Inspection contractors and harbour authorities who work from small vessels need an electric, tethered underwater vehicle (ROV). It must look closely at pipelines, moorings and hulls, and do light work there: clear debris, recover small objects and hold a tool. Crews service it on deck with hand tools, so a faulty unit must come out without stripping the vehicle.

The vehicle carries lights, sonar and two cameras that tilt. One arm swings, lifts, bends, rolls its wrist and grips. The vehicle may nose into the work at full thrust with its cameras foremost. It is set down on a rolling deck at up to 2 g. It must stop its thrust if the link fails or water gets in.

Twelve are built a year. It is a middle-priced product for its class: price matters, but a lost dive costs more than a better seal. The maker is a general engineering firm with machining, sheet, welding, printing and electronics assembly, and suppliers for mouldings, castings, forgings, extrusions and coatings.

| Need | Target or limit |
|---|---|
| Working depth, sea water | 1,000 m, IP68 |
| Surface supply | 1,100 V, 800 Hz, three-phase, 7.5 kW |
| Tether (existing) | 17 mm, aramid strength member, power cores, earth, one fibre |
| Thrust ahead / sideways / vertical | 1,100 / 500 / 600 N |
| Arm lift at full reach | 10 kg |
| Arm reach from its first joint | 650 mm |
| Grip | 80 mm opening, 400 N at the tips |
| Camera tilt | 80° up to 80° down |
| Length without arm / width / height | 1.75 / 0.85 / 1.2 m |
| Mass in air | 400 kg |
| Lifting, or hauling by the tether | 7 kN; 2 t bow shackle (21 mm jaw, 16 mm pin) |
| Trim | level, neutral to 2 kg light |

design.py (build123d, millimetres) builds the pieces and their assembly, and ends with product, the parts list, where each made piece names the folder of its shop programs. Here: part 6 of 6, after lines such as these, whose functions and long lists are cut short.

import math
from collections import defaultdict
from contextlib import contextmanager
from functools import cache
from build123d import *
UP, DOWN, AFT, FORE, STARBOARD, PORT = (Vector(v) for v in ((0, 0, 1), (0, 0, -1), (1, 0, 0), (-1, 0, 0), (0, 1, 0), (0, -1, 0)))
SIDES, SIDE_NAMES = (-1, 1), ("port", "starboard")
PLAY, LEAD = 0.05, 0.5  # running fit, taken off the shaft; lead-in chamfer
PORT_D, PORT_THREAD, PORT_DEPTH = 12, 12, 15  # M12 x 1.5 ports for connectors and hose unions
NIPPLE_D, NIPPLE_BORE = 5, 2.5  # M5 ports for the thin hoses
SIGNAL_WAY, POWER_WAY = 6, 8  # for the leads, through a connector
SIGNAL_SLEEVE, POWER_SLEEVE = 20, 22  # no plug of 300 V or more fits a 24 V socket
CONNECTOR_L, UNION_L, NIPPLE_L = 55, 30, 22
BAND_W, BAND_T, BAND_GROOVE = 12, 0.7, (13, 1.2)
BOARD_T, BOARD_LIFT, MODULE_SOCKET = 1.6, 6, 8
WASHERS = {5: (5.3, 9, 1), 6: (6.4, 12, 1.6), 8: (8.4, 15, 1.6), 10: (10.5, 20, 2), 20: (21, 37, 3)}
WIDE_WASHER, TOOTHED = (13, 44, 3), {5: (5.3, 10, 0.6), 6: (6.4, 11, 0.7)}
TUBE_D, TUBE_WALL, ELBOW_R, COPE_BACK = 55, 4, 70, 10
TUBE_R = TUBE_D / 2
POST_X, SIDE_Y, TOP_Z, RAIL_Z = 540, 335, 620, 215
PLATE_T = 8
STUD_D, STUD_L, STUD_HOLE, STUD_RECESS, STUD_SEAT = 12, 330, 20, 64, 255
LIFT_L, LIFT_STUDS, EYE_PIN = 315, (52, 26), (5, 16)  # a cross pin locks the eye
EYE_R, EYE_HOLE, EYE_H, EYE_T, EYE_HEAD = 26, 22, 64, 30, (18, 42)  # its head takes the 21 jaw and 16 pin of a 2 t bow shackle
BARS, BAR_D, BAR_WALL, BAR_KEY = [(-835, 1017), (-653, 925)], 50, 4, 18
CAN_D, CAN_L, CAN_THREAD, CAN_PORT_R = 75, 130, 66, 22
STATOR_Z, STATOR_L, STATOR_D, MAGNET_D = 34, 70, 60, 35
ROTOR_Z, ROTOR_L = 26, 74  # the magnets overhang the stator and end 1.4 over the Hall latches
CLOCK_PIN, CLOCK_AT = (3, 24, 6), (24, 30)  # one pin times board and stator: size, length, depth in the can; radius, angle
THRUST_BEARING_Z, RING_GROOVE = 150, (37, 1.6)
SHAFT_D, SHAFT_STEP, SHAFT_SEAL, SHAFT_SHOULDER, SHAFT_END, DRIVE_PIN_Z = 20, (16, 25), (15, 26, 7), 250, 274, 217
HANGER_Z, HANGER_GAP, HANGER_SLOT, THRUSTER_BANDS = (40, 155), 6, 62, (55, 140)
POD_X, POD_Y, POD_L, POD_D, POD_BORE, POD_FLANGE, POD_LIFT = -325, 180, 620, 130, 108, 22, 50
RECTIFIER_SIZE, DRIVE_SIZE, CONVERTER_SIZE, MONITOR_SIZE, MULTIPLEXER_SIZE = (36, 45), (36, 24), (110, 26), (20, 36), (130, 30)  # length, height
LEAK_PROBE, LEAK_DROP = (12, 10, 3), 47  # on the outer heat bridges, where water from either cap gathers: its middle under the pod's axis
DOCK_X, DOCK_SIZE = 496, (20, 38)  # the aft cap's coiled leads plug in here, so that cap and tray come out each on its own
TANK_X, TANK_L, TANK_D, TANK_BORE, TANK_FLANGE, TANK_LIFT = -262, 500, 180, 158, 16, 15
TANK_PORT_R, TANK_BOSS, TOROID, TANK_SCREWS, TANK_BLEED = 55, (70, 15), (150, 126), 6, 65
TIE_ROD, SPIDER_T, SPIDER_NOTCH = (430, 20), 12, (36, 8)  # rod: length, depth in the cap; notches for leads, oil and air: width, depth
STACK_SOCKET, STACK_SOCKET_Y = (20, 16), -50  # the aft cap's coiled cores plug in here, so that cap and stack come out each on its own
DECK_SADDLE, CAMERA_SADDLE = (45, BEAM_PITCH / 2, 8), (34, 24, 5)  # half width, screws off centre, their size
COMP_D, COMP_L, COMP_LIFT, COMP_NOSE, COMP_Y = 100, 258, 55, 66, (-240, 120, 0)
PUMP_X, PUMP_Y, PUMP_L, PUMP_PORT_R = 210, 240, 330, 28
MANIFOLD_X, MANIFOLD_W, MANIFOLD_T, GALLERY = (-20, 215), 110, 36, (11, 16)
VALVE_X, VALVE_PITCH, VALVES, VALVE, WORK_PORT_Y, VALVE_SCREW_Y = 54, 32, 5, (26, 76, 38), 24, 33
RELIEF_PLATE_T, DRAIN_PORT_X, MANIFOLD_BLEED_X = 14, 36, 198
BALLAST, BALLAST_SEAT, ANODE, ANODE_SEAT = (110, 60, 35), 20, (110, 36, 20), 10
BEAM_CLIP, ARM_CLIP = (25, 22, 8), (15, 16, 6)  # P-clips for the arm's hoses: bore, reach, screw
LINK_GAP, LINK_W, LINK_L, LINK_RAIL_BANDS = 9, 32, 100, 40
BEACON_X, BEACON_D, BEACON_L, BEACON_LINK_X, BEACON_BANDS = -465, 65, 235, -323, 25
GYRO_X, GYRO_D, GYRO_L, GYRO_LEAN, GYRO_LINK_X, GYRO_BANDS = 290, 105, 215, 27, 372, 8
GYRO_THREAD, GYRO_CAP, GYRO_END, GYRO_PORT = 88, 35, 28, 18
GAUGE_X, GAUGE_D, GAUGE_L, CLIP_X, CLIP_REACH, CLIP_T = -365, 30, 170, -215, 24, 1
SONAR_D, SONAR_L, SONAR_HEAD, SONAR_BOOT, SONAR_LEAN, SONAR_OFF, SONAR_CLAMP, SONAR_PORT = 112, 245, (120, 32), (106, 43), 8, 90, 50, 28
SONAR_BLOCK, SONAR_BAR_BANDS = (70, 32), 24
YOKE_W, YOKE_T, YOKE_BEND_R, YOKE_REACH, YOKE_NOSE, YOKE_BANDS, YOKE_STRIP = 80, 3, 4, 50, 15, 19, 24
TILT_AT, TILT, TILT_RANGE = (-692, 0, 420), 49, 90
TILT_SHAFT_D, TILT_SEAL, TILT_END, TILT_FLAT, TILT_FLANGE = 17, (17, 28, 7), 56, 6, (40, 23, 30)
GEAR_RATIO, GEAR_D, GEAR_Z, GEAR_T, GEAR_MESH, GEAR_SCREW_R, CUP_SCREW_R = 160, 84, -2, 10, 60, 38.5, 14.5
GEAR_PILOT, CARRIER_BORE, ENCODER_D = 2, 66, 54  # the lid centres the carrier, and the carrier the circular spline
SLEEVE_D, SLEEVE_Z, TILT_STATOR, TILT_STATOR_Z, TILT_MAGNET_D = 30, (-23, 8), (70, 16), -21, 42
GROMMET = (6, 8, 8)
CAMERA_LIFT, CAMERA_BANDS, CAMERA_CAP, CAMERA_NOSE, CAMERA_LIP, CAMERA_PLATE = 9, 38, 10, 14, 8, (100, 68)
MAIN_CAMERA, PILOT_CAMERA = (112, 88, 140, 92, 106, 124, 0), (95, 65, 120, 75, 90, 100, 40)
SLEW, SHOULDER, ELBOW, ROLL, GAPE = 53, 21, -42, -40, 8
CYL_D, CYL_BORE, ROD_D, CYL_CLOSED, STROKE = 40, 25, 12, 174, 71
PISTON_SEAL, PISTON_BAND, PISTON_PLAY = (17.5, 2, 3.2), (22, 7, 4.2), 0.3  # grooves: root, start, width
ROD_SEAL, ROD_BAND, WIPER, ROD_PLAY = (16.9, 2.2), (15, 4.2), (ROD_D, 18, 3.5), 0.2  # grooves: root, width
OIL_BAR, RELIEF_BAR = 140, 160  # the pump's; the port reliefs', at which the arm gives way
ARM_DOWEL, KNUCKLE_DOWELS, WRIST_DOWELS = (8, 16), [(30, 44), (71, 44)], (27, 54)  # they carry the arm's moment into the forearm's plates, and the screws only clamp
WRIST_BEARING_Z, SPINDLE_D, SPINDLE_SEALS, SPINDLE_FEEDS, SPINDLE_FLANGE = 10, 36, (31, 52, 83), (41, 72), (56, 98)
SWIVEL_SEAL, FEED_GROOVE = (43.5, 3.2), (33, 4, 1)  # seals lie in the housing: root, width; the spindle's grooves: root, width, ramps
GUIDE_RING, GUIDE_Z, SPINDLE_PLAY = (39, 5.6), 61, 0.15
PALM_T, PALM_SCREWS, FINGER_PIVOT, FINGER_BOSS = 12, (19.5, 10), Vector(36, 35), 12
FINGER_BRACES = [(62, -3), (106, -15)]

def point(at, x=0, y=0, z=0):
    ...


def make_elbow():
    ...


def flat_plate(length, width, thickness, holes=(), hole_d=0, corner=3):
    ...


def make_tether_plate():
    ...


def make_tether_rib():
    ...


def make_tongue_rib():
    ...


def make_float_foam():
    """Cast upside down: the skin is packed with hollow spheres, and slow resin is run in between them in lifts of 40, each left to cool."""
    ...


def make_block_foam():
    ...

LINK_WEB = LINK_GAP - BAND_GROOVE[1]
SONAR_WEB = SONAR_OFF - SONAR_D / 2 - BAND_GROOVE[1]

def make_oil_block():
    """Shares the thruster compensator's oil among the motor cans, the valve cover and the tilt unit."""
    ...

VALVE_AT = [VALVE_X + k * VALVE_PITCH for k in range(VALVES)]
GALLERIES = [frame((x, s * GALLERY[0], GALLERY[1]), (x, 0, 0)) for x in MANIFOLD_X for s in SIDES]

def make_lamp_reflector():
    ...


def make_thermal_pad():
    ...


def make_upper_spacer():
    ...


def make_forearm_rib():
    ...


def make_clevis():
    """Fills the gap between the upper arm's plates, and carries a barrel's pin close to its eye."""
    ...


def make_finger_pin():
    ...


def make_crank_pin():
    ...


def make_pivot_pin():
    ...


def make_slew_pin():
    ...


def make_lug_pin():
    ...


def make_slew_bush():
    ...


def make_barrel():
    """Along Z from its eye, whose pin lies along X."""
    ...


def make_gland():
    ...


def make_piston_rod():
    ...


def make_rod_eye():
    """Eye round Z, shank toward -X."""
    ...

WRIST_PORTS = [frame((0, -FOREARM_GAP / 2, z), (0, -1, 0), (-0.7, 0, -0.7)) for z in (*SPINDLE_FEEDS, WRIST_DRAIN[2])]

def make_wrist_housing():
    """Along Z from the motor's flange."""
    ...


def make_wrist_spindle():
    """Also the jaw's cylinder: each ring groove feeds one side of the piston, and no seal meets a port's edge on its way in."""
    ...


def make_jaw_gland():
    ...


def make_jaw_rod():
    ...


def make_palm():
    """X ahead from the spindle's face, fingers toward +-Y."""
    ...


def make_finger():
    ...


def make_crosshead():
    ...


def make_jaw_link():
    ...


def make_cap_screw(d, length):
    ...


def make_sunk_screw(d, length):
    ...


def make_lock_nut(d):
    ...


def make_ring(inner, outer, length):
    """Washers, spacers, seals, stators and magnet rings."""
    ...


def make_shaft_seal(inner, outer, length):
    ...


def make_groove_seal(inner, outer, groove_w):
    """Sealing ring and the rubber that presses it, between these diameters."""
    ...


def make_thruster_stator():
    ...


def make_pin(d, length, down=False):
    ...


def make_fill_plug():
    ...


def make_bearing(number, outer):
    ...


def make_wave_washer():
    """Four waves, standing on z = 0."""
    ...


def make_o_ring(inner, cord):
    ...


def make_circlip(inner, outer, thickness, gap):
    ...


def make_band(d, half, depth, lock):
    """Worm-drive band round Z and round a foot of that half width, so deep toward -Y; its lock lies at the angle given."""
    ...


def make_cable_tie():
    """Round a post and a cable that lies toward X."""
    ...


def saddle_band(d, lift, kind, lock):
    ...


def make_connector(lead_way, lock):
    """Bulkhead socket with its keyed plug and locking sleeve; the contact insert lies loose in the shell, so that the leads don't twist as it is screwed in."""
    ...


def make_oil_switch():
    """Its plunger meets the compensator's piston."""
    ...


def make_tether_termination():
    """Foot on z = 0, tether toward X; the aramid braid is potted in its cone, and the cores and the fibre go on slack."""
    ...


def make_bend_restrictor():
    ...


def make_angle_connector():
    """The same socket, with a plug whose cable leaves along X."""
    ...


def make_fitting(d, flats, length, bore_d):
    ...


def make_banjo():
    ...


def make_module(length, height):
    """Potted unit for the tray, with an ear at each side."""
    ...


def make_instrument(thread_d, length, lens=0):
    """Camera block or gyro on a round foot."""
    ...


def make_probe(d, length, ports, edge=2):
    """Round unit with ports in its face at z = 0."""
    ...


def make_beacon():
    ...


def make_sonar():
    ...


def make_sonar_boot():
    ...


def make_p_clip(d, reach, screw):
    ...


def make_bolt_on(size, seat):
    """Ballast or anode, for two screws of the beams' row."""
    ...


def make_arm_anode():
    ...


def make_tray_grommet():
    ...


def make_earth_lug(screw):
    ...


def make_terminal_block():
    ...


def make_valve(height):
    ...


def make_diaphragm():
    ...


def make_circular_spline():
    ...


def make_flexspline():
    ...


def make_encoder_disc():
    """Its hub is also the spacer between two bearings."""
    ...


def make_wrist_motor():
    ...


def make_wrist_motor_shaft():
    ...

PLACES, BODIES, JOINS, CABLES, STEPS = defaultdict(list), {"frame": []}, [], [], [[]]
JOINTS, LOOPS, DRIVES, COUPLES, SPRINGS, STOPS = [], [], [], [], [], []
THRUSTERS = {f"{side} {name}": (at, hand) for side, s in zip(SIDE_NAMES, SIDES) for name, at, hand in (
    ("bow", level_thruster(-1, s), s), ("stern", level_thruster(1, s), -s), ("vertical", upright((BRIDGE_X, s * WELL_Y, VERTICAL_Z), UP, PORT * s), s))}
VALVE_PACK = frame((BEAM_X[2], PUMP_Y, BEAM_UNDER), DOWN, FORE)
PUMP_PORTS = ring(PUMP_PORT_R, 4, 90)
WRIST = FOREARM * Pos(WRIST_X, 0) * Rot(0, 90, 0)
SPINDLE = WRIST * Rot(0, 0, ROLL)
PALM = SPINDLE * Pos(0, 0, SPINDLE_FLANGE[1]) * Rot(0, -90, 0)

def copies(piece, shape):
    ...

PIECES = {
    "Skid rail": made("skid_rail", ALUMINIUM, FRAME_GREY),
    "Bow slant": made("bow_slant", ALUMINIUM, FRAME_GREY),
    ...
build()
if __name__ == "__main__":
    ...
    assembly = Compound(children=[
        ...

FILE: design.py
        *copies("Clevis", make_clevis()),  # Clevis
        *copies("Upper spacer", make_upper_spacer()),  # Upper spacer
        *copies("Forearm rib", make_forearm_rib()),  # Forearm rib
        *copies("Wrist housing", make_wrist_housing()),  # Wrist housing
        *copies("Palm", make_palm()),  # Palm
        *copies("Pivot pin", make_pivot_pin()),  # Pivot pin
        *copies("Slew pin", make_slew_pin()),  # Slew pin
        *copies("Lug pin", make_lug_pin()),  # Lug pin
        *copies("Finger", make_finger()),  # Finger
        *copies("Finger pin", make_finger_pin()),  # Finger pin
        *copies("Crank pin", make_crank_pin()),  # Crank pin
        *copies("Wrist spindle", make_wrist_spindle()),  # Wrist spindle
        *copies("Barrel", make_barrel()),  # Barrel
        *copies("Gland", make_gland()),  # Gland
        *copies("Piston rod", make_piston_rod()),  # Piston rod
        *copies("Rod eye", make_rod_eye()),  # Rod eye
        *copies("Jaw rod", make_jaw_rod()),  # Jaw rod
        *copies("Crosshead", make_crosshead()),  # Crosshead
        *copies("Jaw gland", make_jaw_gland()),  # Jaw gland
        *copies("Jaw link", make_jaw_link()),  # Jaw link
        *copies("Tether plate", make_tether_plate()),  # Tether plate
        *copies("Oil block", make_oil_block()),  # Oil block
        *copies("Lamp reflector", make_lamp_reflector()),  # Lamp reflector
        *copies("Slew bush", make_slew_bush()),  # Slew bush
        *copies("Tongue rib", make_tongue_rib()),  # Tongue rib
        *copies("Tether rib", make_tether_rib()),  # Tether rib
        *copies("Elbow", make_elbow()),  # Elbow
        *copies("Float foam", make_float_foam()),  # Float foam
        *copies("Block foam", make_block_foam()),  # Block foam
        *copies("Thruster stator", make_thruster_stator()),  # Thruster stator
        *copies("Thruster rotor", make_ring(SHAFT_D, MAGNET_D, ROTOR_L)),  # Thruster rotor

        *copies("Shaft seal", make_shaft_seal(*SHAFT_SEAL)),  # Shaft seal
        *copies("Tilt seal", make_shaft_seal(*TILT_SEAL)),  # Tilt seal
        *copies("Piston seal", make_groove_seal(PISTON_SEAL[0], CYL_BORE, PISTON_SEAL[2])),  # Piston seal
        *copies("Rod seal", make_groove_seal(ROD_D - PLAY, *ROD_SEAL)),  # Rod seal
        *copies("Swivel seal", make_groove_seal(SPINDLE_D - SPINDLE_PLAY, *SWIVEL_SEAL)),  # Swivel seal
        *copies("Wiper", make_shaft_seal(*WIPER)),  # Wiper
        *copies("Piston band", make_ring(PISTON_BAND[0], CYL_BORE - PLAY, PISTON_BAND[2] - 0.2)),  # Piston band
        *copies("Rod band", make_ring(ROD_D, ROD_BAND[0], ROD_BAND[1] - 0.2)),  # Rod band
        *copies("E-clip 12", make_circlip(12, 23, 1.3, 10)),  # E-clip 12
        *copies("Bore circlip 35", make_circlip(30.5, RING_GROOVE[0], 1.5, 8)),  # Bore circlip 35
        *copies("Shaft circlip 25", make_circlip(23.9, 30, 1.2, 4)),  # Shaft circlip 25
        *copies("Drive pin", make_pin(4, 28)),  # Drive pin
        *copies("Timing pin", make_pin(*CLOCK_PIN[:2])),  # Timing pin
        *copies("Dowel 4x20", make_pin(4, 20)),  # Dowel 4x20
        *copies("Dowel 6x20", make_pin(6, 20)),  # Dowel 6x20
        *copies("Dowel 8x16", make_pin(*ARM_DOWEL)),  # Dowel 8x16
        *copies("Wave washer", make_wave_washer()),  # Wave washer
        *copies("Tie rod", make_pin(12, TIE_ROD[0], down=True)),  # Tie rod
        *copies("Float stud", make_pin(STUD_D, STUD_L, down=True)),  # Float stud
        *copies("Wide washer M12", make_ring(*WIDE_WASHER)),  # Wide washer M12
        *copies("Washer M5", make_ring(*WASHERS[5])),  # Washer M5
        *copies("Washer M8", make_ring(*WASHERS[8])),  # Washer M8
        *copies("Washer M6", make_ring(*WASHERS[6])),  # Washer M6
        *copies("Washer M10", make_ring(*WASHERS[10])),  # Washer M10
        *copies("Washer M20", make_ring(*WASHERS[20])),  # Washer M20
        *copies("Toothed washer M5", make_ring(*TOOTHED[5])),  # Toothed washer M5
        *copies("Toothed washer M6", make_ring(*TOOTHED[6])),  # Toothed washer M6
        *copies("Eye pin", make_pin(EYE_PIN[0], EYE_T)),  # Eye pin
        *copies("Board spacer", make_ring(3.2, 6, BOARD_LIFT)),  # Board spacer
        *copies("Connector", make_connector(SIGNAL_WAY, SIGNAL_SLEEVE)),  # Connector
        *copies("Motor connector", make_connector(POWER_WAY, POWER_SLEEVE)),  # Motor connector
        *copies("Link connector", make_connector(POWER_WAY, POWER_SLEEVE)),  # Link connector
        *copies("Supply connector", make_connector(POWER_WAY, POWER_SLEEVE)),  # Supply connector
        *copies("Fibre connector", make_connector(POWER_WAY, POWER_SLEEVE)),  # Fibre connector
        *copies("Power connector", make_connector(POWER_WAY, POWER_SLEEVE)),  # Power connector
        *copies("Angle connector", make_angle_connector()),  # Angle connector
        *copies("Tether socket", make_connector(POWER_WAY, POWER_SLEEVE)),  # Tether socket
        *copies("Tether termination", make_tether_termination()),  # Tether termination
        *copies("Bend restrictor", make_bend_restrictor()),  # Bend restrictor
        *copies("Tray socket", make_module(*DOCK_SIZE)),  # Tray socket
        *copies("Stack socket", make_module(*STACK_SOCKET)),  # Stack socket
        *copies("Leak probe", flat_plate(*LEAK_PROBE, corner=2)),  # Leak probe
        *copies("Vent plug", make_fitting(PORT_D, 17, 14, 0)),  # Vent plug
        *copies("Oil switch", make_oil_switch()),  # Oil switch
        *copies("Fill coupling", make_fitting(PORT_D, 17, 28, 0)),  # Fill coupling
        *copies("Relief valve", make_fitting(PORT_D, 17, 20, 0)),  # Relief valve
        *copies("Bleed screw", make_fitting(NIPPLE_D, 8, 5, 0)),  # Bleed screw
        *copies("Fill plug", make_fill_plug()),  # Fill plug
        *copies("Thermal pad", make_thermal_pad()),  # Thermal pad
        *copies("Earth lug", make_earth_lug(3)),  # Earth lug
        *copies("Earth lug M5", make_earth_lug(5)),  # Earth lug M5
        *copies("Earth lug M8", make_earth_lug(8)),  # Earth lug M8
        *copies("Tray grommet", make_tray_grommet()),  # Tray grommet
        *copies("Grommet", make_ring(*GROMMET)),  # Grommet
        *copies("Guide ring", make_ring(SPINDLE_D - 2 * PLAY, *GUIDE_RING)),  # Guide ring
        *copies("Hose union", make_fitting(PORT_D, 17, UNION_L, 6)),  # Hose union
        *copies("Screw plug", make_fitting(PORT_D, 17, 7, 0)),  # Screw plug
        *copies("Hose nipple", make_fitting(NIPPLE_D, 10, NIPPLE_L, NIPPLE_BORE)),  # Hose nipple
        *copies("Banjo", make_banjo()),  # Banjo
        *copies("Thruster band", make_band(CAN_D, PLATE_T / 2, HANGER_SLOT, 90)),  # Thruster band
        *copies("Pod band", saddle_band(POD_D, POD_LIFT, DECK_SADDLE, 90)),  # Pod band
        *copies("Transformer band", saddle_band(TANK_D, TANK_LIFT, DECK_SADDLE, 90)),  # Transformer band
        *copies("Slung band", saddle_band(COMP_D, COMP_LIFT, DECK_SADDLE, 90)),  # Slung band
        *copies("Main band", saddle_band(MAIN_CAMERA[0], CAMERA_LIFT, CAMERA_SADDLE, 165)),  # Main band
        *copies("Pilot band", saddle_band(PILOT_CAMERA[0], CAMERA_LIFT, CAMERA_SADDLE, 165)),  # Pilot band
        *copies("Rail band", make_band(TUBE_D, LINK_W / 2, TUBE_R + LINK_WEB, 90)),  # Rail band
        *copies("Beacon band", make_band(BEACON_D, LINK_W / 2, BEACON_D / 2 + LINK_WEB, 90)),  # Beacon band
        *copies("Gyro band", make_band(GYRO_D, LINK_W / 2, GYRO_D / 2 + LINK_WEB, 90)),  # Gyro band
        *copies("Post band", make_band(TUBE_D, YOKE_STRIP, TUBE_R + YOKE_T, 45)),  # Post band
        *copies("Bar band", make_band(BAR_D, YOKE_STRIP, BAR_D / 2 + YOKE_T, 90)),  # Bar band
        *copies("Block band", make_band(BAR_D, SONAR_BLOCK[1] / 2, SONAR_WEB, 90)),  # Block band
        *copies("Sonar band", make_band(SONAR_D, SONAR_BLOCK[0] / 2, SONAR_OFF - BAR_D / 2 - BAND_GROOVE[1], 10)),  # Sonar band
        *copies("Cable tie", make_cable_tie()),  # Cable tie
        *copies("P-clip", make_p_clip(GAUGE_D, CLIP_REACH, 5)),  # P-clip
        *copies("Beam clip", make_p_clip(*BEAM_CLIP)),  # Beam clip
        *copies("Arm clip", make_p_clip(*ARM_CLIP)),  # Arm clip
        *copies("Toroid", make_ring(13, *TOROID)),  # Toroid
        *copies("Rectifier", make_module(*RECTIFIER_SIZE)),  # Rectifier
        *copies("Motor drive", make_module(*DRIVE_SIZE)),  # Motor drive
        *copies("Converter", make_module(*CONVERTER_SIZE)),  # Converter
        *copies("Insulation monitor", make_module(*MONITOR_SIZE)),  # Insulation monitor
        *copies("Multiplexer", make_module(*MULTIPLEXER_SIZE)),  # Multiplexer
        *copies("Terminal block", make_terminal_block()),  # Terminal block
        *copies("Diaphragm", make_diaphragm()),  # Diaphragm
        *copies("Pump unit", make_probe(COMP_D, PUMP_L, PUMP_PORTS)),  # Pump unit
        *copies("Valve", make_valve(VALVE[2])),  # Valve
        *copies("Relief plate", make_valve(RELIEF_PLATE_T)),  # Relief plate
        *copies("Ballast", make_bolt_on(BALLAST, BALLAST_SEAT)),  # Ballast
        *copies("Anode", make_bolt_on(ANODE, ANODE_SEAT)),  # Anode
        *copies("Arm anode", make_arm_anode()),  # Arm anode
        *copies("Beacon", make_beacon()),  # Beacon
        *copies("Depth gauge", make_probe(GAUGE_D, GAUGE_L, [(0, 0)])),  # Depth gauge
        *copies("Gyro", make_instrument(GYRO_THREAD, 110)),  # Gyro
        *copies("Main camera", make_instrument(MAIN_CAMERA[3], 150, 45)),  # Main camera
        *copies("Pilot camera", make_instrument(PILOT_CAMERA[3], 115, 30)),  # Pilot camera
        *copies("Sonar", make_sonar()),  # Sonar
        *copies("Sonar boot", make_sonar_boot()),  # Sonar boot
        *copies("Tilt stator", make_ring(TILT_MAGNET_D + 1, *TILT_STATOR)),  # Tilt stator
        *copies("Tilt rotor", make_ring(SLEEVE_D, TILT_MAGNET_D, TILT_STATOR[1] - 4)),  # Tilt rotor
        *copies("Circular spline", make_circular_spline()),  # Circular spline
        *copies("Flexspline", make_flexspline()),  # Flexspline
        *copies("Wave generator", make_ring(SLEEVE_D, GEAR_MESH - 1.8, GEAR_T - 2)),  # Wave generator
        *copies("Encoder disc", make_encoder_disc()),  # Encoder disc
        *copies("Encoder head", make_ring(30, ENCODER_D, 2)),  # Encoder head
        *copies("Wrist motor", make_wrist_motor()),  # Wrist motor
        *copies("Wrist motor shaft", make_wrist_motor_shaft()),  # Wrist motor shaft
        *copies("Bearing 6001 inner", make_bearing("6001", outer=False)),  # Bearing 6001 inner
        *copies("Bearing 6001 outer", make_bearing("6001", outer=True)),  # Bearing 6001 outer
        *copies("Bearing 6005 inner", make_bearing("6005", outer=False)),  # Bearing 6005 inner
        *copies("Bearing 6005 outer", make_bearing("6005", outer=True)),  # Bearing 6005 outer
        *copies("Bearing 6202 inner", make_bearing("6202", outer=False)),  # Bearing 6202 inner
        *copies("Bearing 6202 outer", make_bearing("6202", outer=True)),  # Bearing 6202 outer
        *copies("Bearing 6803 inner", make_bearing("6803", outer=False)),  # Bearing 6803 inner
        *copies("Bearing 6803 outer", make_bearing("6803", outer=True)),  # Bearing 6803 outer
        *copies("Lock nut M10", make_lock_nut(10)),  # Lock nut M10
        *copies("Lock nut M12", make_lock_nut(12)),  # Lock nut M12
        *copies("Lock nut M20", make_lock_nut(20)),  # Lock nut M20
        *copies("O-ring 24x2", make_o_ring(24, 2)),  # O-ring 24x2
        *copies("O-ring 27.5x2", make_o_ring(27.5, 2)),  # O-ring 27.5x2
        *copies("O-ring 34x2.5", make_o_ring(34, 2.5)),  # O-ring 34x2.5
        *copies("O-ring 47x2", make_o_ring(47, 2)),  # O-ring 47x2
        *copies("O-ring 58x2.5", make_o_ring(58, 2.5)),  # O-ring 58x2.5
        *copies("O-ring 64x2.5", make_o_ring(64, 2.5)),  # O-ring 64x2.5
        *copies("O-ring 70x2.5", make_o_ring(70, 2.5)),  # O-ring 70x2.5
        *copies("O-ring 73x2.5", make_o_ring(73, 2.5)),  # O-ring 73x2.5
        *copies("O-ring 86x2.5", make_o_ring(86, 2.5)),  # O-ring 86x2.5
        *copies("O-ring 90x2.5", make_o_ring(90, 2.5)),  # O-ring 90x2.5
        *copies("O-ring 104.5x3.5", make_o_ring(104.5, 3.5)),  # O-ring 104.5x3.5
        *copies("O-ring 154.5x3.5", make_o_ring(154.5, 3.5)),  # O-ring 154.5x3.5
        *copies("Screw M3x8", make_cap_screw(3, 8)),  # Screw M3x8
        *copies("Screw M3x10", make_cap_screw(3, 10)),  # Screw M3x10
        *copies("Screw M3x14", make_cap_screw(3, 14)),  # Screw M3x14
        *copies("Screw M3x45", make_cap_screw(3, 45)),  # Screw M3x45
        *copies("Screw M4x10", make_cap_screw(4, 10)),  # Screw M4x10
        *copies("Screw M4x16", make_cap_screw(4, 16)),  # Screw M4x16
        *copies("Screw M4x20", make_cap_screw(4, 20)),  # Screw M4x20
        *copies("Screw M4x60", make_cap_screw(4, 60)),  # Screw M4x60
        *copies("Screw M5x8", make_cap_screw(5, 8)),  # Screw M5x8
        *copies("Screw M5x12", make_cap_screw(5, 12)),  # Screw M5x12
        *copies("Screw M5x16", make_cap_screw(5, 16)),  # Screw M5x16
        *copies("Screw M5x20", make_cap_screw(5, 20)),  # Screw M5x20
        *copies("Screw M5x25", make_cap_screw(5, 25)),  # Screw M5x25
        *copies("Screw M5x30", make_cap_screw(5, 30)),  # Screw M5x30
        *copies("Screw M5x70", make_cap_screw(5, 70)),  # Screw M5x70
        *copies("Screw M6x12", make_cap_screw(6, 12)),  # Screw M6x12
        *copies("Screw M6x16", make_cap_screw(6, 16)),  # Screw M6x16
        *copies("Screw M6x20", make_cap_screw(6, 20)),  # Screw M6x20
        *copies("Screw M6x25", make_cap_screw(6, 25)),  # Screw M6x25
        *copies("Screw M6x45", make_cap_screw(6, 45)),  # Screw M6x45
        *copies("Screw M6x60", make_cap_screw(6, 60)),  # Screw M6x60
        *copies("Screw M8x12", make_cap_screw(8, 12)),  # Screw M8x12
        *copies("Screw M8x16", make_cap_screw(8, 16)),  # Screw M8x16
        *copies("Screw M8x20", make_cap_screw(8, 20)),  # Screw M8x20
        *copies("Screw M8x30", make_cap_screw(8, 30)),  # Screw M8x30
        *copies("Screw M8x45", make_cap_screw(8, 45)),  # Screw M8x45
        *copies("Screw M8x55", make_cap_screw(8, 55)),  # Screw M8x55
        *copies("Screw M8x190", make_cap_screw(8, 190)),  # Screw M8x190
        *copies("Screw M10x35", make_cap_screw(10, 35)),  # Screw M10x35
        *copies("Sunk screw M3x10", make_sunk_screw(3, 10)),  # Sunk screw M3x10
        *copies("Sunk screw M5x25", make_sunk_screw(5, 25)),  # Sunk screw M5x25
        *copies("Sunk screw M6x16", make_sunk_screw(6, 16)),  # Sunk screw M6x16
        *copies("Sunk screw M8x35", make_sunk_screw(8, 35)),  # Sunk screw M8x35
        *copies("Sunk screw M10x35", make_sunk_screw(10, 35)),  # Sunk screw M10x35
    ])

    def thrust(turns, *names):
        return {f"{side} {name} propeller": 360 * turns * THRUSTERS[f"{side} {name}"][1] for side in SIDE_NAMES for name in names}

    shut, wide = next(joint["range"] for joint in JOINTS if joint["name"] == "jaw")
    product = {
        "name": "Observation and light-work ROV",
        "yearly": 12,
        "pieces": PIECES,
        "bodies": BODIES, "joins": JOINS, "joints": JOINTS, "stops": STOPS, "loops": LOOPS, "couples": COUPLES, "drives": DRIVES, "springs": SPRINGS, "order": STEPS[0],
        # Tether, 1100 V 800 Hz three-phase, 5 A, and one fibre: the termination on the frame takes its pull; its tail goes to the junction box, whose terminal block feeds the transformer.
        # Fibre: spliced in the junction box, then through two optical connectors to the multiplexer in the port pod.
        # 300 V, 25 A: transformer (delta to star, 225 V), then rectifier and fuse board in the starboard pod; each phase (20 A) has its own 3 mm2 core all the way,
        #   and each pole after the rectifier three of 2.5 mm2, each on a 12 A contact.
        #   Seven drives of 12 A peak behind 5 A fuses run the six thrusters (each with its Hall board in the same cable) and the pump; the eighth fuse feeds the converter
        #   through the link between the pods. The bus is unearthed: the insulation monitor in the port pod measures it, and the motors behind their drives, against earth.
        # 24 V, 20 A: converter and control board in the port pod. The board dims and fuses four lamps (each holds its own 0.7 A, less from 45 C on and none at 50 C), fuses valve pack (3 A), tilt unit (3 A), sonar,
        #   cameras, gyro, beacon, depth gauge and multiplexer (1 A each), and reads the insulation monitor, the two oil switches and the two leak probes of each pod.
        #   The valve board switches ten solenoids (0.5 A each); the tilt board drives its motor (2 A) and reads its encoder.
        # Data: the seven drives are alone on the control board's bus, and it caps their total input at 5.7 kW, which leaves 0.9 kW of the surface supply for the tether's loss. The board itself, valve pack, tilt unit, sonar, cameras, gyro, beacon and depth gauge each have an
        #   isolated channel of the multiplexer, so a flooded cable takes only its own unit. Each RS485 transceiver has a TVS array at its connector.
        # 5 V and 3.3 V: made on each board, for logic, Hall latches and encoder.
        # Earth: the tether's earth core has a lug in the junction box, in the transformer can, on each tray and in each motor can, and goes on to each connector's shell.
        #   Toothed washers and lugs bond caps to tubes and the box to the frame, and a strap bonds each can to the frame.
        # Heat: oil takes the transformer's and the motors' to their cans, the heat bridges take the trays' to the pods; full power is for use in water only.
        # Stop: the button and the insulation monitor at the surface cut the tether. The drives run only while the control board feeds 24 V to their enable line (35 mA, fused):
        #   a silent fibre, a dead rail or a cut wire stops them, and the valves centre. An earth fault or a leak on board stops them too, and has the surface cut the tether.
        "cables": CABLES,
        "tools": [{"on": "Palm-1", "at": point(PALM, FINGER_PIVOT.X + FINGER_BRACES[1][0]), "payload_kg": 10}],
        # Dowel holes are drilled and reamed through both pieces while these are screwed together, before anodising; each forearm and each tilt case then stays a numbered set.
        # Mandrels hold the wrist's bore square to the elbow's, and the tilt case's bearing seats in line. Plates and lid are opened to the dowels' size in that clamping, so that they come off again.
        "tolerances": {"together": [["Forearm plate", "Knuckle"], ["Forearm plate", "Wrist housing"], ["Tilt lid", "Tilt housing"]]},
        "balances": True,  # it swims, with its buoyancy 150 above its weight
        "edge": [-1, 0, POST_X],
        "show": [
            {"move": {**thrust(4, "bow", "stern", "vertical"), "tilt": -TILT - 20}, "seconds": 1.5},
            {"move": {"slew": -SLEW - 10, "shoulder": 10, "elbow": 40, "jaw": wide, "tilt": -30}, "seconds": 1.5},
            {"move": {"shoulder": -25, "elbow": 20, "wrist": 90 - ROLL, "tilt": -10, **thrust(6, "vertical")}, "seconds": 1.2},
            {"move": {"jaw": shut}, "seconds": 0.6},
            {"move": {"wrist": 360, "slew": 0, "shoulder": 0, "elbow": 0, "tilt": 0, **thrust(8, "bow", "stern", "vertical")}, "seconds": 1.7},
        ],
        "spec": {
            "grams": 350000,
            "volts": 1100, "watts": 7500, "ip": 68,
            "loads": [{"on": "Lifting eye-1", "newtons": 7000, "way": UP}, {"on": "Tether termination-1", "newtons": 7000, "way": AFT},  # launched, or hauled out by its tether, at 2 g
                      {"on": "Tilt housing-1", "newtons": 1270, "way": AFT},  # nosing against the work at full thrust
                      *({"in": f"Barrel-{k}", "bar": RELIEF_BAR} for k in (1, 2, 3))],
            "flows": [{"of": "oil", "bar": OIL_BAR, "bore": 3, "in": point(VALVE_PACK * GALLERIES[2], z=-PORT_DEPTH), "out": point(VALVE_PACK, VALVE_AT[0], -GALLERY[0], MANIFOLD_T - 2)},
                      {"of": "oil", "bar": OIL_BAR, "bore": 1.5, "in": point(WRIST * WRIST_PORTS[0], z=-7), "out": point(SPINDLE, z=SPINDLE_FEEDS[0])}],
        },
    }
